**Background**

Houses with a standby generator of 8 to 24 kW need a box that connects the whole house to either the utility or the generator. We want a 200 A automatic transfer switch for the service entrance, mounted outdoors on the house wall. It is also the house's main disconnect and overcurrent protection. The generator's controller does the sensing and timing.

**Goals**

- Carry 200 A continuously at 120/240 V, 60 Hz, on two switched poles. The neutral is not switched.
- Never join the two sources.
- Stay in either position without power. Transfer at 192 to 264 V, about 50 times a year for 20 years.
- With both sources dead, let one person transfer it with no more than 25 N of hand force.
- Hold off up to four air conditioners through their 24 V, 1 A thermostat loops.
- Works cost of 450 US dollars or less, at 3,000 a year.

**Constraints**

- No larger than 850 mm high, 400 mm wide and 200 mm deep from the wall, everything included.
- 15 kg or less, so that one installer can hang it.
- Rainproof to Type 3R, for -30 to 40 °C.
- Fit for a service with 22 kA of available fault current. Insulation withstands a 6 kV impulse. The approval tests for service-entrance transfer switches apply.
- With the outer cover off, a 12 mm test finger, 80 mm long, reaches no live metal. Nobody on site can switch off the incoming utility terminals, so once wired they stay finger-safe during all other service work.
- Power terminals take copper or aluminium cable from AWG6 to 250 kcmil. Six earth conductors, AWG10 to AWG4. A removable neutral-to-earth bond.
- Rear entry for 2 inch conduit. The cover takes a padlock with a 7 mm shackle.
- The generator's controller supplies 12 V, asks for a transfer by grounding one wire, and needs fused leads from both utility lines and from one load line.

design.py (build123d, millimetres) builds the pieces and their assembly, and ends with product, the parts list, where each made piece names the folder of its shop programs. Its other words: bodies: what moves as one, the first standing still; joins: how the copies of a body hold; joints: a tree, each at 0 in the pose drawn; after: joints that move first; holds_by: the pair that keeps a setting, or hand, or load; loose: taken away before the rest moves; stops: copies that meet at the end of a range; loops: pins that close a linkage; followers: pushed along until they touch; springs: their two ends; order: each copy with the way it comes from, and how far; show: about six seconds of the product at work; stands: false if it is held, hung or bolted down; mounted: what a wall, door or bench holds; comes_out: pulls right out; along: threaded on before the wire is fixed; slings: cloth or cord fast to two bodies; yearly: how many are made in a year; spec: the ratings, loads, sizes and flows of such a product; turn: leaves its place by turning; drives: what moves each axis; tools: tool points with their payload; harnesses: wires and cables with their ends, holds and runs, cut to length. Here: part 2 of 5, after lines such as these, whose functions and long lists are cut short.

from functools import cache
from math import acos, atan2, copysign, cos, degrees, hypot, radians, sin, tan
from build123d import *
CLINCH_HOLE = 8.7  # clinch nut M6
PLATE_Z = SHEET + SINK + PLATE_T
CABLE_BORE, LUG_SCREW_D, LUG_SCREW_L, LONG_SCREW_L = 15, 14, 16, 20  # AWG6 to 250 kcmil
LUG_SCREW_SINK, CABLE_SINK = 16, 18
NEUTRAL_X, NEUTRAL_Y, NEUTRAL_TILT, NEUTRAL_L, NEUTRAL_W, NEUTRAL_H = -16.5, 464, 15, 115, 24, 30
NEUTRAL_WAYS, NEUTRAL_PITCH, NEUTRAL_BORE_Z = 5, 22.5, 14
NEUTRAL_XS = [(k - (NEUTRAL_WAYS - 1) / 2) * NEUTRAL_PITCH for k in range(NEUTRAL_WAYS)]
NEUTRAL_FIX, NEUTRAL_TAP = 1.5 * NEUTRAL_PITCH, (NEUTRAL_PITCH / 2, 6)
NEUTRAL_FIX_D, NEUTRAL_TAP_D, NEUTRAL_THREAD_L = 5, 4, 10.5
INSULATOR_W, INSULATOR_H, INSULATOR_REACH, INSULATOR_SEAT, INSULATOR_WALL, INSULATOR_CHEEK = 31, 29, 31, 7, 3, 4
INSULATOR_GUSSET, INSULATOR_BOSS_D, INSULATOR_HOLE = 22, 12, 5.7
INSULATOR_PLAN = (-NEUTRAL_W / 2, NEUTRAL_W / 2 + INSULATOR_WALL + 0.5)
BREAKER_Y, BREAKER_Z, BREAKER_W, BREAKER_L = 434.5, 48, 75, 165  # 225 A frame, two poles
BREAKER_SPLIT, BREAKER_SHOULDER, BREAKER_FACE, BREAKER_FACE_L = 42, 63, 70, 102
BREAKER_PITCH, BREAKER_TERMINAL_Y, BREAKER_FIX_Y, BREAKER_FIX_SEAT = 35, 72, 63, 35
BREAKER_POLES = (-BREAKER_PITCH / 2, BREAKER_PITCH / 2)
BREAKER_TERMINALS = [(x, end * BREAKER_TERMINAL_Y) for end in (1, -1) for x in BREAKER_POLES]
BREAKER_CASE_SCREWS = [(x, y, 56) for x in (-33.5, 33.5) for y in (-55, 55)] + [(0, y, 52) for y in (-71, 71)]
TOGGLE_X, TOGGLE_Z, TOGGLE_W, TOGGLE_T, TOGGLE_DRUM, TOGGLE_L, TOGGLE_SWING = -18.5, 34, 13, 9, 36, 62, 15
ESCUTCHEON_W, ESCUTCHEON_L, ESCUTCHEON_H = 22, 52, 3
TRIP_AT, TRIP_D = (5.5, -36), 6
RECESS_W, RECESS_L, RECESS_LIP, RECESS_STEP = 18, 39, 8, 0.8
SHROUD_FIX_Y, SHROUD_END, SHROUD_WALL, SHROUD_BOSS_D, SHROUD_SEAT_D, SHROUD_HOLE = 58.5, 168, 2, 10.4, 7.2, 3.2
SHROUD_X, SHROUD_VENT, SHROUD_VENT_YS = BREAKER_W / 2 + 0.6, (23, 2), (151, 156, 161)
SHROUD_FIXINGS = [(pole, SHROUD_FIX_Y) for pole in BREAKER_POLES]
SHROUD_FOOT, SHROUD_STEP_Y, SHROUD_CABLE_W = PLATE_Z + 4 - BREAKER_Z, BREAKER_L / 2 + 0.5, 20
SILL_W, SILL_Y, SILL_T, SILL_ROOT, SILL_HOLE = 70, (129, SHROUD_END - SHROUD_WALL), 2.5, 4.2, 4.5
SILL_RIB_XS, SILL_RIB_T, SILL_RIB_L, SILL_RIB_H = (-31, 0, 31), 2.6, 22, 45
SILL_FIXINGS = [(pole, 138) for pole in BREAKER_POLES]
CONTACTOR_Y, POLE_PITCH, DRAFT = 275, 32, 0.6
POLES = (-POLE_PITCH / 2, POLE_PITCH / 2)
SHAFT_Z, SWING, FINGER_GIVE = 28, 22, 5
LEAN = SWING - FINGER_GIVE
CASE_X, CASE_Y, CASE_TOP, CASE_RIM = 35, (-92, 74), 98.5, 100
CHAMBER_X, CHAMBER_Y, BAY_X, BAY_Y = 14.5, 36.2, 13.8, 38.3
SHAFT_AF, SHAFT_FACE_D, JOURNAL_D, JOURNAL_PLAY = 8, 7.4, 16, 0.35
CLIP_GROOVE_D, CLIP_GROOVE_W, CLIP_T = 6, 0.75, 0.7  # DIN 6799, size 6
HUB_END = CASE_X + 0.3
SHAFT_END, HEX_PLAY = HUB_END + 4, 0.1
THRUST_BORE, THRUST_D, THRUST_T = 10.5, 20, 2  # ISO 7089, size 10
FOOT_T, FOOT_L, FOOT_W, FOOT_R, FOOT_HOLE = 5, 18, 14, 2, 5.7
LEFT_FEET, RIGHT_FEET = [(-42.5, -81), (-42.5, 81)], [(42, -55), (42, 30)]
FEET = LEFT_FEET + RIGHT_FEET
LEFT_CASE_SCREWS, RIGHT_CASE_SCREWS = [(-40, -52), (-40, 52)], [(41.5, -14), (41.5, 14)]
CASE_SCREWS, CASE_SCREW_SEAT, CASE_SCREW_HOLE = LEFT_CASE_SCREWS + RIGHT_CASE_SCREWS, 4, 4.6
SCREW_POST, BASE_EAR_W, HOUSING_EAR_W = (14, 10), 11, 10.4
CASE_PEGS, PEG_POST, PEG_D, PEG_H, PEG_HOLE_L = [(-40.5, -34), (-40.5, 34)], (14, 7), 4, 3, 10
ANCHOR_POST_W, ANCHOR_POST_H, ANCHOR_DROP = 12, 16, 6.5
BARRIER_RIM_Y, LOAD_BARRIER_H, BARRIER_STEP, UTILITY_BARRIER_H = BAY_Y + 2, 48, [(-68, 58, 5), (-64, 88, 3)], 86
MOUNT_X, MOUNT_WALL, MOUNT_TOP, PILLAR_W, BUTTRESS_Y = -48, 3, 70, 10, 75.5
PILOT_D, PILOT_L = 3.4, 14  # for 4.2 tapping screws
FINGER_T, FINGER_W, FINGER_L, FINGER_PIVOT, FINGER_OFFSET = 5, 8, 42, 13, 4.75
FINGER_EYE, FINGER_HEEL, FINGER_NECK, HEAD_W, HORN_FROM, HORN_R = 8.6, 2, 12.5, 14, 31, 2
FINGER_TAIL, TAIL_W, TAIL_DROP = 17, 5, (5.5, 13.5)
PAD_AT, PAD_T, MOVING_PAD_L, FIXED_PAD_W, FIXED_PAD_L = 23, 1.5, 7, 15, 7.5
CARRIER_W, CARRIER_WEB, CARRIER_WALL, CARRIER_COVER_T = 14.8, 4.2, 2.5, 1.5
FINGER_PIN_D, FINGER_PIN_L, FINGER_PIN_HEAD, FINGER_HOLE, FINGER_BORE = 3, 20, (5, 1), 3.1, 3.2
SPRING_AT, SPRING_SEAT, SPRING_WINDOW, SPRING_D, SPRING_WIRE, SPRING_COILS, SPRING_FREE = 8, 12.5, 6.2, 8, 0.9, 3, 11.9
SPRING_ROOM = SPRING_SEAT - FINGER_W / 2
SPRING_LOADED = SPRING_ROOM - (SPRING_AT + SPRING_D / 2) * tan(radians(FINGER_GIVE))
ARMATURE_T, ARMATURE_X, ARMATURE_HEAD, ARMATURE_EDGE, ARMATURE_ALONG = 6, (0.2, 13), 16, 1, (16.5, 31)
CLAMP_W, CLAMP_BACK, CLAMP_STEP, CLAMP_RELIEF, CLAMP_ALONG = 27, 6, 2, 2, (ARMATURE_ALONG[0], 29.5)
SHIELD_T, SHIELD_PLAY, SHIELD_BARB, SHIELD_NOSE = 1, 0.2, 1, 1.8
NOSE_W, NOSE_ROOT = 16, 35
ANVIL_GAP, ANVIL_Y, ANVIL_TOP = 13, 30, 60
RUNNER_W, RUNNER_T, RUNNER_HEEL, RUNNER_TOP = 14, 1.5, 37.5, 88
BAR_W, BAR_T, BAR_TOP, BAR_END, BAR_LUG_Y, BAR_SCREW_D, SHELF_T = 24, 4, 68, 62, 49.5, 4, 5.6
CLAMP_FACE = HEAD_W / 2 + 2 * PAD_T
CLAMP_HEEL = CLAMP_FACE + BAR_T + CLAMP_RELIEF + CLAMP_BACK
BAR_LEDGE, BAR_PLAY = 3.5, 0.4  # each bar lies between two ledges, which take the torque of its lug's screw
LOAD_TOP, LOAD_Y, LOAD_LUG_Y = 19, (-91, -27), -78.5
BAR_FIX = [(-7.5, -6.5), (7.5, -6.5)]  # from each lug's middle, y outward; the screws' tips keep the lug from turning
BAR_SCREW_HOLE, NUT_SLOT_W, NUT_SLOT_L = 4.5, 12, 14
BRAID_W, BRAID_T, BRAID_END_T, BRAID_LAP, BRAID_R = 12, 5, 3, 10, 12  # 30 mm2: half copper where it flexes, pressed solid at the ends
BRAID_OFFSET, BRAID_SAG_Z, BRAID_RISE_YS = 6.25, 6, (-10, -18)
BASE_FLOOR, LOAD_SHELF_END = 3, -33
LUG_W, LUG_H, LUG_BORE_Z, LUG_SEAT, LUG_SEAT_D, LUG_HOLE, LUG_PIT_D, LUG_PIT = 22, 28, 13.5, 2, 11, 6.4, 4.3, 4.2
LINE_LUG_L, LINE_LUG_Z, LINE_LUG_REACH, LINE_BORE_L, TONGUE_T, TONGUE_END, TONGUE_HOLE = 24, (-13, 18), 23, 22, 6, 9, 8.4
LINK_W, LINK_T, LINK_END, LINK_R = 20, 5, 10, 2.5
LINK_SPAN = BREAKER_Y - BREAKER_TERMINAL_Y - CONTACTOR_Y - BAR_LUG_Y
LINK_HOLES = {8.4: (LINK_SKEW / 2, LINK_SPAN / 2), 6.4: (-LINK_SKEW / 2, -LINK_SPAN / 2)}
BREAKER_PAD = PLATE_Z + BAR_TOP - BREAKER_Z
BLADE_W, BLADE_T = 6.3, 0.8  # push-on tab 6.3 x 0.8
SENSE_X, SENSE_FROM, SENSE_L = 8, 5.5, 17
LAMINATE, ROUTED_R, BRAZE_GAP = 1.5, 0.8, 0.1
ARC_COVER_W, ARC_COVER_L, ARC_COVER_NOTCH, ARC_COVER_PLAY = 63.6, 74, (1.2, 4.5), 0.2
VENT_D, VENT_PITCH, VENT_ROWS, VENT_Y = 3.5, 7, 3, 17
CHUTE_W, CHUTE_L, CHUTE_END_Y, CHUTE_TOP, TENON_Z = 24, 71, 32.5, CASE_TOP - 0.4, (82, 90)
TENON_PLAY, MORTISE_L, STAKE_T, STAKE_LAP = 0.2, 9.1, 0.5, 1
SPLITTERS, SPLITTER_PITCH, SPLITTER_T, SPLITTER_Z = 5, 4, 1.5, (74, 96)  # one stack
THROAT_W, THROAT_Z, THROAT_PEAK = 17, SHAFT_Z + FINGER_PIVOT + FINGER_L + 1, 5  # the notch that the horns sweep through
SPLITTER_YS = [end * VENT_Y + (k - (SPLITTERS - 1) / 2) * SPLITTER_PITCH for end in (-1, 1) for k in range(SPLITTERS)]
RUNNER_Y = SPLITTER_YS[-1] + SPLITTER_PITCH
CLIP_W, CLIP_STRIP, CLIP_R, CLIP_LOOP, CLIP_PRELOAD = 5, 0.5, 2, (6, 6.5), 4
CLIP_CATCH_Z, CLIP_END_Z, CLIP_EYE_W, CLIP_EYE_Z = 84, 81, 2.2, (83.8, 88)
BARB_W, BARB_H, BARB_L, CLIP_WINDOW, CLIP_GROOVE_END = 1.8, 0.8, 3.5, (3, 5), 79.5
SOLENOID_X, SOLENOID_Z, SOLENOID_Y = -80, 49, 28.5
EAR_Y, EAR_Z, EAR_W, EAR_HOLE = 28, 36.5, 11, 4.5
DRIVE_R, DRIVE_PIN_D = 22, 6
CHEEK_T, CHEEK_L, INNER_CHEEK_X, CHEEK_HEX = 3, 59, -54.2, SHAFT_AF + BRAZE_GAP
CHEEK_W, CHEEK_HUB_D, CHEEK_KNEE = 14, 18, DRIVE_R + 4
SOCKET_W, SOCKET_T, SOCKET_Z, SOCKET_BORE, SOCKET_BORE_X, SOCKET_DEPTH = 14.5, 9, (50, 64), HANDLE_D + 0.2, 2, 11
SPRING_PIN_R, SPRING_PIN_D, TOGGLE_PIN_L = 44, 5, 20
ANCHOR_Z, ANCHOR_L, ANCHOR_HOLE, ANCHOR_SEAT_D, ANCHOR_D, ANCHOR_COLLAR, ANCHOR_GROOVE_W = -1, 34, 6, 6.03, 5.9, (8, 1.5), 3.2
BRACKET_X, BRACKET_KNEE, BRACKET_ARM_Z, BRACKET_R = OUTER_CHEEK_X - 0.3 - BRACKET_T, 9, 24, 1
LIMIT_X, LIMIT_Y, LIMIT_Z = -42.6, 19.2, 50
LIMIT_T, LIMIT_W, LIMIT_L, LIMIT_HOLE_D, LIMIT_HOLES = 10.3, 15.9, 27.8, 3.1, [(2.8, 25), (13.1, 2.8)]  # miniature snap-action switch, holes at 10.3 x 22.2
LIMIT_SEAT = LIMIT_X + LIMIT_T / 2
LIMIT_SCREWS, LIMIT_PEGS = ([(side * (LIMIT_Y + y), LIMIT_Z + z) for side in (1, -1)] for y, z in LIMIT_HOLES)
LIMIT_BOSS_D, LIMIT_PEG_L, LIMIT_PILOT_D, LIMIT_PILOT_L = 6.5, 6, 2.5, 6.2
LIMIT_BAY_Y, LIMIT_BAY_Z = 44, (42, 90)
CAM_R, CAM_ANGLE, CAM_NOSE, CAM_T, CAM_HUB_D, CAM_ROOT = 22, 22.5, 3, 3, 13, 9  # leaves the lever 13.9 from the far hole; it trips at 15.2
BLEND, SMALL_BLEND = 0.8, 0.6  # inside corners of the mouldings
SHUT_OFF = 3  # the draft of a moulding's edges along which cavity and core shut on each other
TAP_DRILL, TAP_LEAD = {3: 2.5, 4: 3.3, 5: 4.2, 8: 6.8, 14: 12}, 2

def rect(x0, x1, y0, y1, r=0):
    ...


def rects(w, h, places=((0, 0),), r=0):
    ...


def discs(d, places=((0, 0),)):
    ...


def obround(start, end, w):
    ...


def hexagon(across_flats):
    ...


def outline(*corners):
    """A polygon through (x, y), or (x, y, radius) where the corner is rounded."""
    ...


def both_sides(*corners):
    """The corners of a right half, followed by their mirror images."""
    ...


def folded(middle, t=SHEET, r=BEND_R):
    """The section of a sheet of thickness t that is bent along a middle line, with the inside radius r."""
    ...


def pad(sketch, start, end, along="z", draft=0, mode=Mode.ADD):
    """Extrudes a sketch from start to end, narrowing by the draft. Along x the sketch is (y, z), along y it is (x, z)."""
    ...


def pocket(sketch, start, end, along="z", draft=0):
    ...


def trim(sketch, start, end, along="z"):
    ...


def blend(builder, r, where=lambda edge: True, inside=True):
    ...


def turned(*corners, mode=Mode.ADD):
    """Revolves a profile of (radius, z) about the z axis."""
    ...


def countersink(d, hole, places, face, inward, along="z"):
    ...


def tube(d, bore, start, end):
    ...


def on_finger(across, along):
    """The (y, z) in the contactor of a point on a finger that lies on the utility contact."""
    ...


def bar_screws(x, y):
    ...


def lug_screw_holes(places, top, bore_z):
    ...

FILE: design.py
def make_neutral_bar():
    with BuildPart() as bar:
        pad(rects(NEUTRAL_L, NEUTRAL_W), 0, NEUTRAL_H)
        pocket(discs(CABLE_BORE, [(x, NEUTRAL_BORE_Z) for x in NEUTRAL_XS]), -NEUTRAL_W, NEUTRAL_W, "y")
        countersink(CABLE_SINK, CABLE_BORE, [(x, NEUTRAL_BORE_Z) for x in NEUTRAL_XS], NEUTRAL_W / 2, -1, "y")
        lug_screw_holes([(x, 0) for x in NEUTRAL_XS], NEUTRAL_H, NEUTRAL_BORE_Z)
        for fix, tap, depth in ((NEUTRAL_FIX_D, NEUTRAL_TAP_D, NEUTRAL_THREAD_L), (TAP_DRILL[NEUTRAL_FIX_D], TAP_DRILL[NEUTRAL_TAP_D], NEUTRAL_THREAD_L + TAP_LEAD)):
            pocket(discs(fix, [(side * NEUTRAL_FIX, 0) for side in (-1, 1)]), 0, depth)
            pocket(discs(tap, [NEUTRAL_TAP]), NEUTRAL_W / 2, NEUTRAL_W / 2 - depth, "y")
    return bar.part


def insulator_room():
    (back, cheek), x = INSULATOR_PLAN, INSULATOR_W / 2 - INSULATOR_WALL
    with BuildPart() as room:
        pad(rect(-x, x, back + INSULATOR_WALL, cheek - INSULATOR_WALL, r=2), 0, INSULATOR_H - INSULATOR_WALL, draft=1)
        fillet(room.edges().group_by(Axis.Z)[-1], BLEND)
    return room.part


def insulator_plan(w, start, r):
    """Square at its start, and round about the foot's screw."""
    with BuildSketch() as plan:
        add(outline(*both_sides((w / 2, start, r), (w / 2, INSULATOR_REACH))))
        add(discs(w, [(0, INSULATOR_REACH)]))
    return plan.sketch


def make_neutral_insulator():
    """A hollow pedestal with a cheek for the bar, and a rimmed foot beyond the cheek, braced by two gussets."""
    w, wall, reach, rim, (back, cheek) = INSULATOR_W, INSULATOR_WALL, INSULATOR_REACH, INSULATOR_SEAT + 1, INSULATOR_PLAN
    top, seat, toe = INSULATOR_H + INSULATOR_CHEEK, NEUTRAL_W / 2 + 0.4, reach + w / 2
    side = outline((back, 0), (back, INSULATOR_H), (seat, INSULATOR_H, BLEND), (seat + 0.1, top), (cheek, top),
                   (cheek + (top - INSULATOR_GUSSET) * tan(radians(1)), INSULATOR_GUSSET, 2), (reach - wall, rim, 3), (toe, rim), (toe, 0))
    with BuildPart() as dish:
        pad(insulator_plan(w + 0.5 - 2 * wall, cheek, 2), top, wall, draft=1)
        pocket(discs(INSULATOR_BOSS_D, [(0, reach)]), wall, INSULATOR_SEAT, draft=1)
        fillet(dish.edges().group_by(Axis.Z)[0], BLEND)
    with BuildPart() as insulator:
        pad(insulator_plan(w, back, wall), 0, top, draft=1)
        trim(side, -w, w, "x")
        add([dish.part, insulator_room()], mode=Mode.SUBTRACT)
        pocket(discs(INSULATOR_HOLE), INSULATOR_H, INSULATOR_H - wall, draft=1)
        pocket(discs(INSULATOR_HOLE, [(0, reach)]), INSULATOR_SEAT, 0, draft=1)
    return insulator.part


# ---------------------------------------------------------------- Service breaker: z = 0 is its underside
def barrier_slots():
    return rects(2, 8, [(0, end * BREAKER_L / 2) for end in (-1, 1)])


def make_breaker_base():
    with BuildPart() as base:
        pad(rects(BREAKER_W, BREAKER_L, r=1), 0, BREAKER_SPLIT)
        pocket(rects(LUG_W + 1, 22, BREAKER_TERMINALS), BREAKER_SPLIT, BREAKER_PAD - 9)
        pocket(discs(9, BREAKER_TERMINALS), BREAKER_SPLIT, BREAKER_PAD - 14)
        with Locations(*[(0, end * BREAKER_FIX_Y, BREAKER_SPLIT) for end in (-1, 1)]):
            CounterBoreHole(4.5 / 2, 8.6 / 2, BREAKER_SPLIT - BREAKER_FIX_SEAT)
        pocket(barrier_slots(), 8, BREAKER_SPLIT)
    return base.part


def make_breaker_cover():
    top, swing = BREAKER_FACE + ESCUTCHEON_H, radians(TOGGLE_SWING)
    window = 2 * (top - TOGGLE_Z) * tan(swing) + TOGGLE_T / cos(swing)
    with BuildPart() as cover:
        pad(rects(BREAKER_W, BREAKER_L), BREAKER_SPLIT, BREAKER_SHOULDER)
        pad(rects(BREAKER_W, BREAKER_FACE_L), BREAKER_SHOULDER, BREAKER_FACE)
        fillet(cover.edges().group_by(Axis.Z)[-1], 0.8)
        pad(rects(ESCUTCHEON_W, ESCUTCHEON_L, [(TOGGLE_X, 0)], r=1), BREAKER_FACE, top)
        pocket(rect(-6, 32, -29, 29), BREAKER_FACE, BREAKER_FACE - 0.3)
        pocket(rects(TOGGLE_W + 0.4, window, [(TOGGLE_X, 0)]), top, BREAKER_SPLIT)
        pocket(rects(TOGGLE_W + 0.4, 2 * TOGGLE_DRUM, [(TOGGLE_X, 0)]), BREAKER_FACE - 2.5, BREAKER_SPLIT)
        pocket(discs(TRIP_D, [TRIP_AT]), BREAKER_FACE, BREAKER_FACE - 4)
        pocket(barrier_slots(), BREAKER_SPLIT, BREAKER_SHOULDER)
        for end in (-1, 1):
            y = end * BREAKER_L / 2
            for step, top_z in ((0, BREAKER_SHOULDER), (RECESS_STEP, BREAKER_SHOULDER - RECESS_LIP)):
                pocket(rects(RECESS_W + 2 * step, RECESS_L, [(x, y) for x in BREAKER_POLES], r=4), BREAKER_SPLIT, top_z)
            pocket(rects(5, 9, [(side * BREAKER_W / 2, y) for side in (-1, 1)]), BREAKER_SPLIT, BREAKER_SHOULDER)
            pocket(obround((0, end * BREAKER_FIX_Y), (0, end * 71), 9.5), BREAKER_SHOULDER, 52)
            pocket(discs(8.6, [(0, end * BREAKER_FIX_Y)]), BREAKER_SHOULDER, BREAKER_SPLIT)
            pocket(discs(2.3, [(x, end * SHROUD_FIX_Y) for x in BREAKER_POLES]), BREAKER_SHOULDER, BREAKER_SHOULDER - 10)
        for x, y, z in BREAKER_CASE_SCREWS[:4]:
            pocket(obround((x, y), (2 * x, y), 7.5), BREAKER_SHOULDER, z)
    return cover.part


def make_breaker_handle():
    """Lever and drum, about their pivot."""
    with BuildPart() as handle:
        pad(discs(2 * TOGGLE_DRUM), -TOGGLE_W / 2, TOGGLE_W / 2, "x")
        trim(rect(-TOGGLE_DRUM, TOGGLE_DRUM, 24, TOGGLE_L), -TOGGLE_W, TOGGLE_W, "x")
        pad(outline(*both_sides((TOGGLE_T / 2, 30), (TOGGLE_T / 2, 45), (3.5, TOGGLE_L, 1))), -6, 6, "x")
    return handle.part


def make_breaker_terminal():
    with BuildPart() as terminal:
        pad(rects(LINK_W, 20), 0, -9)
        pocket(discs(8), 0, -9)  # M8
    return terminal.part


def make_trip_button():
    with BuildPart() as button:
        turned((0, -4), (TRIP_D / 2, -4), (TRIP_D / 2, -0.1, 0.6), (0, -0.1))
    return button.part


def make_phase_barrier():
    root = BREAKER_L / 2 - 4
    with BuildPart() as barrier:
        pad(outline((root, 8), (root + 62, 8, 4), (root + 62, BREAKER_SHOULDER - 1, 4), (root, BREAKER_SHOULDER - 1)), -1, 1, "x")
    return barrier.part


def line_lug_section():
    (low, high), near, far = LINE_LUG_Z, LINE_LUG_REACH - LINE_LUG_L / 2, LINE_LUG_REACH + LINE_LUG_L / 2
    corners = (-TONGUE_END, 0), (near, 0), (near, low), (far, low), (far, high), (near, high), (near, TONGUE_T), (-TONGUE_END, TONGUE_T)
    return outline(*[(y, z, 0.5) for y, z in corners])


def make_line_lug():
    """A length of extruded section; the tongue is a lug M8, about whose hole it is drawn."""
    mouth = LINE_LUG_REACH + LINE_LUG_L / 2
    with BuildPart() as lug:
        pad(line_lug_section(), -LUG_W / 2, LUG_W / 2, "x")
        pocket(discs(TONGUE_HOLE), 0, TONGUE_T)
        pocket(discs(CABLE_BORE), mouth, mouth - LINE_BORE_L, "y")
        lug_screw_holes([(0, LINE_LUG_REACH)], LINE_LUG_Z[1], 0)
    return lug.part


def shroud_plan(inset):
    """The shroud's outside at its foot, or with an inset its room."""
    flare = (BREAKER_PAD - SHROUD_FOOT) * tan(radians(1))
    x = SHROUD_X + flare - inset
    return rect(-x, x, 0, SHROUD_END + flare - inset)


def shroud_mouth():
    """What the shroud's open end leaves free for the breaker's raised face, seen from the side."""
    y, lean = BREAKER_FACE_L / 2 + 0.3, (BREAKER_FACE - BREAKER_SHOULDER) * tan(radians(SHUT_OFF))
    return outline((0, BREAKER_SHOULDER), (y, BREAKER_SHOULDER), (y + lean, BREAKER_FACE), (0, BREAKER_FACE))


def shroud_room():
    """The room for the lugs, their cables and the breaker."""
    wall, reach, slope = SHROUD_WALL, 2 * SHROUD_END, tan(radians(SHUT_OFF))
    lean = (BREAKER_SHOULDER - SHROUD_FOOT) * slope
    mouth, crown = SHROUD_CABLE_W / 2, BREAKER_PAD + SHROUD_CABLE_W / 2
    cable = outline(*both_sides((mouth + (BREAKER_PAD - SHROUD_FOOT) * slope, SHROUD_FOOT), (mouth - mouth * slope, crown, mouth - 1)))
    with BuildPart() as room:
        pad(shroud_plan(wall), SHROUD_FOOT, BREAKER_FACE - wall, draft=1)
        pocket(discs(SHROUD_BOSS_D, SHROUD_FIXINGS), BREAKER_FACE - wall, BREAKER_SHOULDER, draft=1)
        blend(room, BLEND, lambda edge: edge.bounding_box().max.Z > BREAKER_FACE - wall - 0.1, inside=False)
        pocket(shroud_mouth(), -reach, reach, "x")
        pad(outline((0, SHROUD_FOOT), (SHROUD_STEP_Y + lean, SHROUD_FOOT), (SHROUD_STEP_Y, BREAKER_SHOULDER, BLEND), (0, BREAKER_SHOULDER)), -reach, reach, "x")
        for pole in BREAKER_POLES:
            pad(Pos(pole, 0) * cable, BREAKER_L / 2, reach, "y")
    return room.part


def make_line_shroud():
    """Covers the line lugs, which stay live when the breaker is off. It drops over the cables by two slots, which the sill shuts."""
    with BuildPart() as shroud:
        pad(shroud_plan(0), SHROUD_FOOT, BREAKER_FACE, draft=1)
        fillet(shroud.edges().filter_by(Axis.Y).group_by(Axis.Z)[-1], SHROUD_WALL)
        pocket(shroud_mouth(), -BREAKER_W, BREAKER_W, "x")
        add(shroud_room(), mode=Mode.SUBTRACT)
        pocket(discs(SHROUD_SEAT_D, SHROUD_FIXINGS), BREAKER_FACE, BREAKER_SHOULDER + SHROUD_WALL, draft=1)
        blend(shroud, BLEND)
        pocket(discs(SHROUD_HOLE, SHROUD_FIXINGS), BREAKER_FACE, BREAKER_SHOULDER)
        pocket(rects(*SHROUD_VENT, [(pole, y) for pole in BREAKER_POLES for y in SHROUD_VENT_YS], r=BLEND), BREAKER_FACE, BREAKER_FACE - SHROUD_WALL, draft=1)
    return shroud.part


def make_shroud_sill():
    """Stands on the backplate just inside the shroud's end wall, and shuts its slots up to the cables, which lie in two saddles"""
    (toe, end), x, top = SILL_Y, SILL_W / 2, BREAKER_Z + BREAKER_PAD - PLATE_Z
    middle = end - SILL_ROOT / 2
    with BuildPart() as ribs:
        pad(rects(SILL_RIB_T, SILL_RIB_L, [(at, middle - SILL_RIB_L / 2) for at in SILL_RIB_XS]), 0, SILL_RIB_H, draft=1)
        trim(outline((middle - SILL_RIB_L, 0), (middle, 0), (middle, SILL_RIB_H)), -x, x, "x")
    with BuildPart() as sill:
        pad(rect(-x, x, toe, end), 0, SILL_T, draft=1)
        pad(rect(-x, x, end - SILL_ROOT, end), 0, top, draft=1)
        add(ribs.part)
        blend(sill, BLEND)
        pocket(discs(SHROUD_CABLE_W, [(pole, top) for pole in BREAKER_POLES]), toe, end, "y")
        pocket(discs(SILL_HOLE, SILL_FIXINGS), 0, SILL_T)
    return sill.part


def make_bus_link():
    """Lug M8 at the breaker, lug M6 at the contactor; turned over for the other pole."""
    with BuildPart() as link:
        pad(rects(LINK_W, LINK_SPAN + 2 * LINK_END, r=LINK_R), -LINK_T / 2, LINK_T / 2)
        for d, at in LINK_HOLES.items():
            pocket(discs(d, [at]), -LINK_T, LINK_T)
    return link.part


# ---------------------------------------------------------------- Contactor: housings
def mounting_wall(start, end, pillar_end, crown=0):
    """The wall that carries the coil frames, tied to the poles by a pillar behind each frame's screw; a buttress beyond it takes the plunger's blow."""
    ears = [side * (SOLENOID_Y + EAR_Z) for side in (-1, 1)]
    with BuildPart() as wall:
        for y in ears:
            pad(rect(MOUNT_X - 3, 2 - CASE_X, y - PILLAR_W / 2, y + PILLAR_W / 2), start, pillar_end, draft=DRAFT)
        if crown:
            fillet(wall.edges().filter_by(Axis.X).group_by(Axis.Z)[-1], crown)
        for y in ears:
            pad(rect(MOUNT_X - 1, MOUNT_X + MOUNT_WALL + 0.3, copysign(SOLENOID_Y + 0.5, y), y), start, end, draft=DRAFT)
            pad(rect(MOUNT_X - 1, MOUNT_X + 2 * MOUNT_WALL, y, copysign(BUTTRESS_Y, y)), start, end, draft=DRAFT)
    return wall.part

def mounting_side(screw_z, anchor=False):
    """All that lies beyond the upright face for the coil frames, with the holes in that face."""
    with BuildPart() as room:
        pad(rect(2 * MOUNT_X, MOUNT_X, 2 * CASE_Y[0], 2 * CASE_Y[1]), -CASE_TOP, 2 * CASE_TOP)
        pad(discs(PILOT_D, [(side * (SOLENOID_Y + EAR_Z), screw_z) for side in (-1, 1)]), MOUNT_X, MOUNT_X + PILOT_L, "x")
        if anchor:
            pad(discs(ANCHOR_HOLE + 0.1, [(0, ANCHOR_Z)]), MOUNT_X, BRACKET_X + ANCHOR_L + 1, "x")
    return room.part


def seat_width(height):
    """The width of a bar's seat, so far above its shelf."""
    return BAR_W + BAR_PLAY + 2 * height * tan(radians(DRAFT))


def bar_seat(x, y, z, sense_tab):
    """A slot in a shelf for a bar's clinch nut, holes for its two screws, and a recess for its sense tab."""
    pocket(obround((x, y), (x, y + copysign(NUT_SLOT_L, y)), NUT_SLOT_W), z, z - SHELF_T, draft=1)
    pocket(discs(BAR_SCREW_HOLE, bar_screws(x, y)), z, z - SHELF_T)
    if sense_tab:
        pocket(rects(BLADE_W + 1, SENSE_L + 1, [(x - SENSE_X, y - SENSE_FROM - SENSE_L / 2)]), z, z - 1)


def base_room():
    """Hollows under the load bars' shelves, for their screws and nuts."""
    with BuildPart() as room:
        for x in POLES:
            pad(rect(x - BAY_X, x + BAY_X, CASE_Y[0] + 2.5, LOAD_SHELF_END - 3, r=1.5), 0, LOAD_TOP - BAR_T - SHELF_T, draft=DRAFT)
    return room.part


def make_contactor_base():
    """The rear half of the contactor: feet, load bays, and the lower halves of the shaft's three bearings."""
    shelf, wide = LOAD_TOP - BAR_T, CASE_X + 0.3
    seat = seat_width(SHAFT_Z - shelf) / 2
    with BuildPart() as base:
        pad(rect(-wide, wide, *CASE_Y, r=1.5), 0, SHAFT_Z, draft=DRAFT)
        add(mounting_wall(0, SHAFT_Z, SHAFT_Z))
        pad(rects(*SCREW_POST, LEFT_CASE_SCREWS), 0, SHAFT_Z, draft=DRAFT)
        pad(rects(*PEG_POST, CASE_PEGS), 0, SHAFT_Z, draft=DRAFT)
        for x, y in RIGHT_CASE_SCREWS:
            pad(obround((CASE_X + 2, y), (x, y), BASE_EAR_W), 0, SHAFT_Z, draft=DRAFT)
        pad(rects(FOOT_L, FOOT_W, [(x - 1, y) for x, y in RIGHT_FEET], r=FOOT_R), 0, FOOT_T, draft=1)
        for x, y in LEFT_FEET:
            pad(rect(MOUNT_X - FOOT_R, 1 - CASE_X, y - copysign(FOOT_W, y), y + copysign(FOOT_W / 2, y), r=FOOT_R), 0, FOOT_T, draft=1)
        for end in (ANCHOR_POST_H, -ANCHOR_DROP):
            pad(rect(MOUNT_X - 1, 2 - CASE_X, -ANCHOR_POST_W / 2, ANCHOR_POST_W / 2), 0, end, draft=DRAFT)
        pad(discs(PEG_D, CASE_PEGS), SHAFT_Z, SHAFT_Z + PEG_H, draft=1)
        for x in POLES:
            pocket(rect(x - BAY_X, x + BAY_X, LOAD_SHELF_END, CHAMBER_Y - 0.7), SHAFT_Z, BASE_FLOOR, draft=DRAFT)
            pocket(rect(x - BAY_X, x + BAY_X, CASE_Y[0] - 1, 0), SHAFT_Z, shelf + BAR_LEDGE, draft=DRAFT)
            pocket(rect(x - seat, x + seat, CASE_Y[0] - 1, 0), SHAFT_Z, shelf, draft=DRAFT)
            pocket(rect(x - BAY_X, x + BAY_X, BAY_Y, CASE_Y[1] + 3, r=1.5), SHAFT_Z, 0, draft=DRAFT)
            bar_seat(x, LOAD_LUG_Y, shelf, sense_tab=x < 0)
        pocket(discs(JOURNAL_D + JOURNAL_PLAY, [(0, SHAFT_Z)]), -wide, wide, "x")
        pocket(discs(FOOT_HOLE, FEET), FOOT_T, 0, draft=1)
        pocket(discs(PILOT_D + 0.25, CASE_SCREWS), SHAFT_Z, SHAFT_Z - PILOT_L, draft=DRAFT)
        add([base_room(), mounting_side(SOLENOID_Z - EAR_Y, anchor=True)], mode=Mode.SUBTRACT)
    return base.part


def terminal_bays():
    """Open ends between the barriers, beyond the source bars' shelves. Below a shelf each leans away from the hollow there."""
    under = BAR_TOP - BAR_T - SHELF_T
    brink = BAR_END - 1 + (CASE_RIM - under) * tan(radians(DRAFT))
    with BuildPart() as bays:
        for x in POLES:
            for end in (-1, 1):
                pad(rect(x - CHAMBER_X, x + CHAMBER_X, end * (BAR_END - 1), end * 100), CASE_RIM, SHAFT_Z, draft=DRAFT)
        pocket(outline(*both_sides((brink + (under - SHAFT_Z) * tan(radians(SHUT_OFF)), SHAFT_Z), (brink, under))), -CASE_X, CASE_X, "x")
    return bays.part


def bearing_arches():
    """The upper halves of the shaft's three bearings, each a little longer than its wall is thick."""
    top = SHAFT_Z + JOURNAL_D
    with BuildPart() as arches:
        pad(rects(2 * (CASE_X + 1), 2 * JOURNAL_D), SHAFT_Z, top, draft=SHUT_OFF)
        pocket(rects(2 * BAY_X, 2 * CHAMBER_Y, [(x, 0) for x in POLES]), top, SHAFT_Z, draft=SHUT_OFF)
        trim(discs(JOURNAL_D + JOURNAL_PLAY, [(0, SHAFT_Z)]), -2 * CASE_X, 2 * CASE_X, "x")
    return arches.part


def housing_room():
    """Hollows under the source bars' shelves, the upper halves of the bearings, and the holes for the base's pegs."""
    with BuildPart() as room:
        for x in POLES:
            for end in (-1, 1):
                pad(rect(x - BAY_X + 0.2, x + BAY_X - 0.2, end * BAY_Y, end * CASE_Y[1]), SHAFT_Z, BAR_TOP - BAR_T - SHELF_T, draft=DRAFT)
        add(terminal_bays(), mode=Mode.SUBTRACT)
        add(bearing_arches())
        pad(discs(PEG_D + 0.2, CASE_PEGS), SHAFT_Z, SHAFT_Z + PEG_HOLE_L, draft=DRAFT)
    return room.part


def limit_bay():
    """Room beside the chamber for the cam, and above it for the limit switches."""
    (floor, top), y = LIMIT_BAY_Z, SOLENOID_Y + 1.5
    with BuildPart() as bay:
        pad(outline(*both_sides((y, 0), (y, floor, 1.5), (LIMIT_BAY_Y, floor, 1.5), (LIMIT_BAY_Y, top))), MOUNT_X, LIMIT_SEAT + LIMIT_PILOT_L + 0.2, "x", DRAFT)
    return bay.part


def operator_mounts():
    """The pole housing's share of the wall for the coil frames, and a boss and a peg for each limit switch."""
    inner, outer = MOUNT_X + MOUNT_WALL - 1, 2 - CASE_X
    with BuildPart() as mounts:
        add(mounting_wall(SHAFT_Z, MOUNT_TOP, SOLENOID_Z + EAR_Y + PILLAR_W / 2, crown=PILLAR_W / 2 - 0.7))
        for side in (-1, 1):
            pad(rect(inner, outer, side * SOLENOID_Y, side * (LIMIT_BAY_Y + MOUNT_WALL + 0.5)), SHAFT_Z, MOUNT_TOP, draft=DRAFT)
            pad(rect(inner, outer, side * LIMIT_BAY_Y, side * (SOLENOID_Y + EAR_Z)), SHAFT_Z, SHAFT_Z + CASE_SCREW_SEAT)
        add(limit_bay(), mode=Mode.SUBTRACT)
        pad(discs(LIMIT_BOSS_D, LIMIT_SCREWS + LIMIT_PEGS), outer, LIMIT_SEAT, "x", 1)
        pad(discs(LIMIT_HOLE_D - 0.05, LIMIT_PEGS), LIMIT_SEAT, LIMIT_SEAT - LIMIT_PEG_L, "x", DRAFT)
    return mounts.part


def arc_cover_seat():
    """The rebate between the rims, and a groove down each side wall for a leg of the clip, with a barb on its floor."""
    w = ARC_COVER_W + 2 * ARC_COVER_PLAY
    with BuildPart() as seat:
        pad(rects(w, ARC_COVER_L - 2 * ARC_COVER_NOTCH[1] + ROUTED_R), CASE_RIM, CASE_TOP, draft=DRAFT)
        pad(rects(w - 2 * ARC_COVER_NOTCH[0], ARC_COVER_L + 2 * ARC_COVER_PLAY), CASE_RIM, CASE_TOP, draft=DRAFT)
        for side in (-1, 1):
            pad(rect(side * POLES[1], side * w / 2, -CLIP_W / 2 - 0.5, CLIP_W / 2 + 0.5), CASE_RIM, CLIP_GROOVE_END, draft=DRAFT)
            root, tip = side * w / 2, side * (w / 2 - BARB_H)
            barb = outline((root, CLIP_CATCH_Z + BARB_L), (tip, CLIP_CATCH_Z + 0.5), (tip, CLIP_GROOVE_END), (root, CLIP_GROOVE_END))
            pocket(barb, -BARB_W / 2, BARB_W / 2, "y")
    return seat.part


def yoke_anvils():
    """A buttress in each corner of the chambers. The yokes lie on their slopes, which take the fingers' blow off the bars' noses"""
    slope = [on_finger(CLAMP_HEEL, along) for along in (0, CLAMP_ALONG[1])]
    with BuildPart() as anvils:
        for x in POLES:
            for side in (-1, 1):
                for end in (-1, 1):
                    pad(rect(x + side * ANVIL_GAP / 2, x + side * (CHAMBER_X + 1), end * ANVIL_Y, end * (CHAMBER_Y + 1)), SHAFT_Z, ANVIL_TOP, draft=DRAFT)
        pocket(outline(*both_sides(*slope)), -CASE_X, CASE_X, "x")
    return anvils.part


def make_pole_housing():
    """The front half: two arc chambers, shelves and barriers for the source bars, and the mounts of the operator."""
    shelf, (low, high) = BAR_TOP - BAR_T, CASE_Y
    with BuildPart() as housing:
        pad(rect(-CASE_X, CASE_X, low, high, r=1.5), SHAFT_Z, CASE_RIM, draft=DRAFT)
        barriers = outline((low, SHAFT_Z), (low, LOAD_BARRIER_H), *BARRIER_STEP, (-BARRIER_RIM_Y, CASE_RIM), (BARRIER_RIM_Y, CASE_RIM),
                           (high, UTILITY_BARRIER_H), (high, SHAFT_Z))
        trim(barriers, -CASE_X, CASE_X, "x")
        add(operator_mounts())
        for x, y in RIGHT_CASE_SCREWS:
            pad(obround((CASE_X + 2, y), (x, y), HOUSING_EAR_W), SHAFT_Z, SHAFT_Z + CASE_SCREW_SEAT, draft=1)
        for x in POLES:
            pocket(rects(2 * CHAMBER_X, 2 * CHAMBER_Y, [(x, 0)]), CASE_RIM, SHAFT_Z, draft=DRAFT)
            pocket(rects(seat_width(CASE_RIM - shelf), 2 * BAR_END, [(x, 0)]), CASE_RIM, shelf, draft=DRAFT)
            for end in (-1, 1):
                pocket(rect(x - CHAMBER_X, x + CHAMBER_X, end * BAY_Y, end * 100), CASE_RIM, shelf + BAR_LEDGE, draft=DRAFT)
                bar_seat(x, end * BAR_LUG_Y, shelf, sense_tab=end < 0)
        add(yoke_anvils())
        pocket(discs(CASE_SCREW_HOLE, CASE_SCREWS), SHAFT_Z + CASE_SCREW_SEAT, SHAFT_Z, draft=1)
        pocket(discs(LIMIT_PILOT_D, LIMIT_SCREWS), LIMIT_SEAT, LIMIT_SEAT + LIMIT_PILOT_L, "x")
        for side in (-1, 1):
            pocket(rects(*CLIP_WINDOW, [(0, CLIP_CATCH_Z - CLIP_WINDOW[1] / 2)]), side * CASE_X, side * (POLES[1] + CHAMBER_X), "x", 1)
        for room in (arc_cover_seat(), terminal_bays(), housing_room(), mounting_side(SOLENOID_Z + EAR_Y)):
            add(room, mode=Mode.SUBTRACT)
    return housing.part


def make_arc_cover():
    """Its shoulders drop into the housing's rebate; the clip bends down through a notch at each side."""
    x, y, (across, along) = ARC_COVER_W / 2, ARC_COVER_L / 2, ARC_COVER_NOTCH
    with BuildPart() as cover:
        pad(rects(ARC_COVER_W, ARC_COVER_L), 0, LAMINATE)
        pocket(rects(2 * across, 2 * along, [(i * x, j * y) for i in (-1, 1) for j in (-1, 1)], r=ROUTED_R), 0, LAMINATE)
        pocket(rects(2 * (CLIP_R + CLIP_STRIP), CLIP_W + 2 * ARC_COVER_PLAY, [(-x, 0), (x, 0)], r=ROUTED_R), 0, LAMINATE)
        with GridLocations(POLE_PITCH, 2 * VENT_Y, 2, 2), GridLocations(VENT_PITCH, VENT_PITCH, VENT_ROWS, VENT_ROWS):
            Hole(VENT_D / 2)
    return cover.part


def clip_line():
    t, (loop_w, loop_h) = CLIP_STRIP / 2, CLIP_LOOP
    x, z = ARC_COVER_W / 2 - t, CASE_RIM + t
    return both_sides((x, CLIP_END_Z), (x, z), (loop_w / 2, z), (loop_w / 2, z + loop_h))


def make_cover_clip():
    """A spring strap; the eye in each leg snaps over a barb of the pole housing, and lets go when the loop is pinched."""
    with BuildPart() as clip:
        pad(folded(clip_line(), CLIP_STRIP, CLIP_R), -CLIP_W / 2, CLIP_W / 2, "y")
        pocket(rect(-CLIP_EYE_W / 2, CLIP_EYE_W / 2, *CLIP_EYE_Z), -CASE_X, CASE_X, "x")
    return clip.part


def tenons(proud=0):
    w = LAMINATE + proud
    return rects(w, TENON_Z[1] - TENON_Z[0], [(side * (CHUTE_W + w) / 2, sum(TENON_Z) / 2) for side in (-1, 1)])


def splitter_blank(proud=0):
    """Its legs straddle the horns of both fingers, and draw the arc up into the peak of the notch"""
    low, high = SPLITTER_Z
    notch = (0, THROAT_Z + THROAT_PEAK, 1), (THROAT_W / 2, THROAT_Z, 1), (THROAT_W / 2, low, 0.8)
    with BuildPart() as plate:
        pad(outline(*both_sides(*notch, (CHUTE_W / 2, low, 0.8), (CHUTE_W / 2, high, 0.8))), -SPLITTER_T / 2, SPLITTER_T / 2, "y")
        pad(tenons(proud), -SPLITTER_T / 2, SPLITTER_T / 2, "y")
    return plate.part


def make_splitter_plate():
    """Its tenons are staked over the chute's sides"""
    x, (low, high) = CHUTE_W / 2 + LAMINATE, TENON_Z
    with BuildPart() as plate:
        add(splitter_blank())
        for side in (-1, 1):
            pad(rect(side * x, side * (x + STAKE_T), low - STAKE_LAP, high + STAKE_LAP), -SPLITTER_T / 2, SPLITTER_T / 2, "y")
    return plate.part


def chute_wall(low):
    """The root of each tenon is relieved for the router's cutter."""
    reliefs = [(side * CHUTE_W / 2, z) for side in (-1, 1) for z in (TENON_Z[0] - ROUTED_R, TENON_Z[1] + ROUTED_R)]
    with BuildPart() as wall:
        pad(rect(-CHUTE_W / 2, CHUTE_W / 2, low, CHUTE_TOP), -LAMINATE / 2, LAMINATE / 2, "y")
        pad(tenons(), -LAMINATE / 2, LAMINATE / 2, "y")
        pocket(discs(2 * ROUTED_R, reliefs), -LAMINATE, LAMINATE, "y")
    return wall.part


def make_chute_end():
    """Closes the chamber over a contact bar, and stands on the foot of its arc runner"""
    return chute_wall(BAR_TOP + RUNNER_T)


def make_chute_divider():
    """Keeps the hot gas of one source's arc out of the other's stack; the horns pass through its notch"""
    with BuildPart() as divider:
        add(chute_wall(SPLITTER_Z[0]))
        pocket(rect(-THROAT_W / 2, THROAT_W / 2, BAR_TOP, THROAT_Z, r=1), -LAMINATE, LAMINATE, "y")
    return divider.part


def make_chute_side():
    """The splitters are staked into it, and so shut in the tenons of the divider and the ends"""
    with BuildSketch() as mortises:
        for t, ys in ((SPLITTER_T, SPLITTER_YS), (LAMINATE, (-CHUTE_END_Y, 0, CHUTE_END_Y))):
            with Locations(*[(y, sum(TENON_Z) / 2) for y in ys]):
                SlotOverall(MORTISE_L, t + TENON_PLAY, rotation=90)
    with BuildPart() as side:
        pad(rect(-CHUTE_L / 2, CHUTE_L / 2, SPLITTER_Z[0], CHUTE_TOP, r=1), -LAMINATE / 2, LAMINATE / 2, "x")
        pocket(mortises.sketch, -LAMINATE, LAMINATE, "x")
    return side.part


# ---------------------------------------------------------------- Contactor: path of the current
def contact_bar_line():
    tip, z = on_finger(HEAD_W / 2 + 2 * PAD_T + BAR_T / 2, CLAMP_ALONG[0]), BAR_TOP - BAR_T / 2
    return (BAR_END, z), (tip[0] + (z - tip[1]) * tan(radians(LEAN)), z), tip


def contact_bar_plan(tip):
    return outline(*both_sides((NOSE_W / 2, tip), (NOSE_W / 2, NOSE_ROOT, 2), (BAR_W / 2, NOSE_ROOT), (BAR_W / 2, BAR_END)))


def make_contact_bar():
    """A source bar. Its nose is narrowed for the yoke, and bent down into the chamber so that its pad lies flat under the fingers' pads."""
    with BuildPart() as bar:
        pad(folded(contact_bar_line(), BAR_T, BAR_T), -BAR_W / 2, BAR_W / 2, "x")
        trim(contact_bar_plan(0), 0, BAR_TOP)
        pocket(discs(CLINCH_HOLE, [(0, BAR_LUG_Y)]), BAR_TOP, BAR_TOP - BAR_T)
        pocket(discs(BAR_SCREW_D, bar_screws(0, BAR_LUG_Y)), BAR_TOP, BAR_TOP - BAR_T)
    return bar.part


def make_contact_yoke():
    """A laminated U round the nose of a contact bar. Its legs end flush with the bar, behind the pad; drawn about the fingers' pivot"""
    inside, outside, x, y = (NOSE_W + BRAZE_GAP) / 2, CLAMP_W / 2, CLAMP_W / 2 - CLAMP_STEP, CLAMP_HEEL - CLAMP_STEP
    leg = (inside, CLAMP_HEEL - CLAMP_BACK, 1.5), (inside, CLAMP_FACE, 0.3), (outside, CLAMP_FACE, 0.3)
    step = (outside, y, 0.3), (x, y, 0.3), (x, CLAMP_HEEL, 1)
    with BuildPart() as yoke:
        pad(outline(*both_sides(*leg, *step)), *CLAMP_ALONG)
    return yoke.part


def shield_notch():
    """The shield's opening for the fixed pad; it widens toward the arms, between which the bar passes."""
    x, sill, top = FIXED_PAD_W / 2 + SHIELD_PLAY, PAD_AT - FIXED_PAD_L / 2, CLAMP_ALONG[1] + SHIELD_T
    with BuildPart() as notch:
        pad(outline(*both_sides((x, sill, SHIELD_PLAY), (x + (top - sill) * tan(radians(SHUT_OFF)), top))), -2 * CLAMP_HEEL, 2 * CLAMP_HEEL, "y")
    return notch.part


def make_yoke_shield():
    """Keeps the arc off the ends and tops of a yoke's legs. It bears under the pad, and two barbs snap into the steps behind the legs"""
    (low, high), x, front = CLAMP_ALONG, CLAMP_W / 2, CLAMP_FACE - SHIELD_T
    top, crest, catch = high + SHIELD_T, high - SHIELD_BARB, CLAMP_HEEL - CLAMP_STEP + SHIELD_PLAY
    tip, heel = catch + SHIELD_NOSE, x - CLAMP_STEP + SHIELD_PLAY
    barb = (catch, high), (catch, crest), (catch + SHIELD_NOSE / 4, crest), (tip, high)
    with BuildPart() as shield:
        pad(rect(-x, x, front, CLAMP_FACE), high, low, draft=DRAFT)
        pad(outline((front, high), *barb, (tip, top), (front, top, BLEND)), -x, x, "x")
        add(shield_notch(), mode=Mode.SUBTRACT)
        pocket(rect(-heel, heel, CLAMP_FACE + BAR_T, tip), crest, high, draft=DRAFT)
    return shield.part


def make_finger_armature():
    """A laminated T, brazed through its finger. Each end of its head faces a leg of a yoke, and stays behind the finger's pad"""
    (foot, end), side, stem, head, edge = (x - FINGER_OFFSET for x in ARMATURE_X), FINGER_T / 2, ARMATURE_T / 2, ARMATURE_HEAD / 2, ARMATURE_EDGE
    half = (foot, stem), (side, stem), (side, head - edge), (side + edge, head), (end, head, 0.3)
    with BuildPart() as armature:
        pad(outline(*half, *[(x, -y, *r) for x, y, *r in half[::-1]]), *ARMATURE_ALONG)
    return armature.part


def arc_runner_line():
    z = BAR_TOP + RUNNER_T / 2
    return (RUNNER_HEEL, z), (RUNNER_Y, z), (RUNNER_Y, RUNNER_TOP)


def make_arc_runner():
    """Leads the arc's root from the knee of a contact bar up beside the first splitter"""
    with BuildPart() as runner:
        pad(folded(arc_runner_line(), RUNNER_T, RUNNER_T), -RUNNER_W / 2, RUNNER_W / 2, "x")
    return runner.part


def make_load_bar():
    with BuildPart() as bar:
        pad(rect(-BAR_W / 2, BAR_W / 2, *LOAD_Y, r=2), LOAD_TOP, LOAD_TOP - BAR_T)
        pocket(discs(CLINCH_HOLE, [(0, LOAD_LUG_Y)]), LOAD_TOP, LOAD_TOP - BAR_T)
        pocket(discs(BAR_SCREW_D, bar_screws(0, LOAD_LUG_Y)), LOAD_TOP, LOAD_TOP - BAR_T)
    return bar.part


def make_cable_lug():
    """Screwed to its bar from within, through the hole of the set screw."""
    with BuildPart() as lug:
        pad(rects(LUG_W, LUG_W), 0, LUG_H)
        pocket(discs(CABLE_BORE, [(0, LUG_BORE_Z)]), -LUG_W, LUG_W, "y")
        lug_screw_holes([(0, 0)], LUG_H, LUG_BORE_Z)
        pocket(discs(LUG_SEAT_D), LUG_BORE_Z, LUG_SEAT)
        pocket(discs(LUG_HOLE), LUG_SEAT, 0)
        pocket(discs(LUG_PIT_D, BAR_FIX), 0, LUG_PIT)
    return lug.part


def make_fixed_pad():
    with BuildPart() as contact:
        pad(rects(FIXED_PAD_W, FIXED_PAD_L), 0, PAD_T)
    return contact.part


def make_moving_pad():
    with BuildPart() as contact:
        pad(rects(FINGER_T, MOVING_PAD_L), 0, PAD_T)
        chamfer(contact.edges().filter_by(Axis.X).group_by(Axis.Z)[-1], 0.5)
    return contact.part


def make_contact_finger():
    """About its pivot: a head with a window for the armature, an arcing horn, and a tail that takes the braid down past the shaft."""
    y, eye, head, (knee, drop), (low, high) = FINGER_W / 2, FINGER_EYE / 2, HEAD_W / 2, TAIL_DROP, ARMATURE_ALONG
    inside, window = FINGER_TAIL - TAIL_W, (ARMATURE_T + BRAZE_GAP) / 2
    tail = ((inside - TAIL_W, -eye, 3), (inside, -eye - TAIL_W, 3), (inside, -drop, 1), (FINGER_TAIL, -drop, 0.5), (FINGER_TAIL, -knee, 1),
            (FINGER_TAIL - knee - FINGER_HEEL, FINGER_HEEL, 3), (y, FINGER_HEEL, 1.5))
    blade = both_sides((y, FINGER_NECK, 1), (head, FINGER_NECK + head - y, 2), (head, HORN_FROM, 3), (HORN_R, FINGER_L, HORN_R))
    with BuildPart() as finger:
        pad(outline((-eye, -eye, eye - 0.1), *tail, *blade, (-y, FINGER_HEEL + 1.5), (-eye, FINGER_HEEL)), -FINGER_T / 2, FINGER_T / 2, "x")
        pocket(rect(-window, window, low - BRAZE_GAP / 2, high + BRAZE_GAP / 2), -FINGER_T, FINGER_T, "x")
        pocket(discs(FINGER_BORE), -FINGER_T, FINGER_T, "x")
    return finger.part


def make_braid():
    """From the finger's tail in a slack loop behind the shaft to the load bar"""
    (knee, drop), low, high = TAIL_DROP, BRAID_SAG_Z, LOAD_TOP + BRAID_END_T / 2
    start, free = (on_finger(FINGER_TAIL + BRAID_END_T / 2, -along) for along in (knee, drop + 0.5))
    loop = (start[0] - (start[1] - low) * tan(radians(LEAN)), low), *zip(BRAID_RISE_YS, (low, high))
    with BuildPart() as braid:
        for t, first, last in ((BRAID_END_T, start, LOAD_Y[1] - BRAID_LAP), (BRAID_T, free, LOAD_Y[1] + 0.5)):
            pad(folded([first, *loop, (last, high)], t, BRAID_R - t / 2), -BRAID_W / 2, BRAID_W / 2, "x")
    return braid.part


def spring_windows():
    return rects(SPRING_ROOM, SPRING_WINDOW, [(side * (SPRING_SEAT - SPRING_ROOM / 2), FINGER_PIVOT + SPRING_AT) for side in (-1, 1)])


def carrier_shoulder():
    y, z, half = SPRING_SEAT + CARRIER_WALL, FINGER_PIVOT + SPRING_AT, SPRING_WINDOW / 2 + CARRIER_WALL
    return (y, z - half, 1), (y, z + half, 2)


def carrier_outline(hub_d):
    y, shoulder = hub_d / 2, carrier_shoulder()
    return outline(*both_sides((y, -y, y - 1), (y, shoulder[0][1], 1.5), *shoulder))


def make_contact_carrier():
    """A web on a hub that sleeves the shaft; each face has room for a finger between two posts, on which its springs stand"""
    shoulder = carrier_shoulder()
    post = (SPRING_SEAT, shoulder[0][1]), *shoulder, (SPRING_SEAT, shoulder[1][1])
    with BuildPart() as carrier:
        for side in (-1, 1):
            pad(carrier_outline(JOURNAL_D + 2), 0, side * CARRIER_WEB / 2, "x", DRAFT)
            pocket(spring_windows(), side * CARRIER_WEB / 2, 0, "x", DRAFT)
            for end in (-1, 1):
                pad(outline(*[(end * y, *rest) for y, *rest in post]), 0, side * CARRIER_W / 2, "x", DRAFT)
        for side, length in ((-1, POLE_PITCH / 2), (1, HUB_END - POLE_PITCH / 2)):
            pad(discs(JOURNAL_D + 0.55), 0, side * length, "x", draft=1)
            pocket(hexagon(SHAFT_AF + HEX_PLAY + 2 * length * tan(radians(DRAFT))), side * length, 0, "x", DRAFT)
            pocket(discs(FINGER_HOLE + 0.08, [(0, FINGER_PIVOT)]), side * CARRIER_WEB / 2, 0, "x", DRAFT)
    return carrier.part


def make_carrier_cover():
    """Shuts a finger in, and catches the outer side of its springs"""
    reliefs = [(side * y, FINGER_PIVOT + SPRING_AT + end * SPRING_WINDOW / 2)
               for y in (FINGER_W / 2 + ROUTED_R, SPRING_SEAT - ROUTED_R) for side in (-1, 1) for end in (-1, 1)]
    with BuildPart() as cover:
        pad(carrier_outline(JOURNAL_D + 5), -CARRIER_COVER_T / 2, CARRIER_COVER_T / 2, "x")
        pocket(discs(JOURNAL_D + 0.6), -CARRIER_COVER_T, CARRIER_COVER_T, "x")
        pocket(discs(FINGER_HOLE, [(0, FINGER_PIVOT)]), -CARRIER_COVER_T, CARRIER_COVER_T, "x")
        pocket(spring_windows(), -CARRIER_COVER_T, CARRIER_COVER_T, "x")
        pocket(discs(2 * ROUTED_R, reliefs), -CARRIER_COVER_T, CARRIER_COVER_T, "x")
    return cover.part


def make_utility_spring():
    """Presses its finger on the utility contact."""
    return tube(SPRING_D, SPRING_D - 2 * SPRING_WIRE, 0, SPRING_LOADED)


def make_standby_spring():
    """The same spring on the finger's other side, caught in its windows until the switch is thrown."""
    return tube(SPRING_D, SPRING_D - 2 * SPRING_WIRE, 0, SPRING_ROOM)


# ---------------------------------------------------------------- Contactor: operator
def make_contact_shaft():
    """Brazed into the lever; its only groove lies beyond the carriers, where there is no torque."""
    r, cut = SHAFT_FACE_D / 2, SHAFT_AF / 2
    with BuildPart() as shaft:
        pad(hexagon(SHAFT_AF), INNER_CHEEK_X, SHAFT_END, "x")
        revolve(outline((INNER_CHEEK_X, 0), (INNER_CHEEK_X, r), (INNER_CHEEK_X + cut, r + cut), (SHAFT_END - cut, r + cut),
                        (SHAFT_END, r), (SHAFT_END, 0)), Axis.X, mode=Mode.INTERSECT)
        pocket(discs(2 * SHAFT_AF), HUB_END, HUB_END + CLIP_GROOVE_W, "x")
        pad(discs(CLIP_GROOVE_D), HUB_END, HUB_END + CLIP_GROOVE_W, "x")
    return shaft.part


def make_limit_cam():
    """Each nose presses the lever of a limit switch in the last degrees of the throw"""
    y, z = CAM_R * sin(radians(CAM_ANGLE)), CAM_R * cos(radians(CAM_ANGLE))
    back, front, ends = LIMIT_X - CAM_T / 2, LIMIT_X + CAM_T / 2, (INNER_CHEEK_X + CHEEK_T, -HUB_END - THRUST_T)
    with BuildSketch() as plan:
        Circle(CAM_HUB_D / 2 + 1.2)
        add(obround((-y, z), (y, z), 2 * CAM_NOSE))
        add(rect(-CAM_ROOT / 2, CAM_ROOT / 2, 0, z))
        fillet([corner for corner in plan.vertices() if abs(abs(corner.X) - CAM_ROOT / 2) < 0.01], 1.5)
    with BuildPart() as cam:
        pad(plan.sketch, back, front, "x", DRAFT)
        for start, end in zip((back, front), ends):
            pad(discs(CAM_HUB_D), start, end, "x", DRAFT)
        blend(cam, BLEND)
        for end in ends:
            pocket(hexagon(SHAFT_AF + HEX_PLAY + 2 * abs(end - back) * tan(radians(DRAFT))), end, back, "x", DRAFT)
        blend(cam, SMALL_BLEND)
    return cam.part

def lever_cheek():
    with BuildPart() as cheek:
        pad(outline(*both_sides((CHEEK_W / 2, 0), (CHEEK_W / 2, CHEEK_KNEE), (SOCKET_T / 2, SOCKET_Z[0]), (SOCKET_T / 2, CHEEK_L, 1))), 0, CHEEK_T, "x")
        pad(discs(CHEEK_HUB_D), 0, CHEEK_T, "x")
        pocket(discs(SPRING_PIN_D + BRAZE_GAP, [(0, SPRING_PIN_R)]), 0, CHEEK_T, "x")
    return cheek.part


def make_inner_cheek():
    """The side of the lever that is brazed to the shaft."""
    with BuildPart() as cheek:
        add(lever_cheek())
        pocket(hexagon(CHEEK_HEX), 0, CHEEK_T, "x")
    return cheek.part


def make_outer_cheek():
    """The side of the lever that carries the pivot pin and the drive pin."""
    with BuildPart() as cheek:
        add(lever_cheek())
        pocket(discs(DRIVE_PIN_D + BRAZE_GAP, [(0, 0), (0, DRIVE_R)]), 0, CHEEK_T, "x")
    return cheek.part
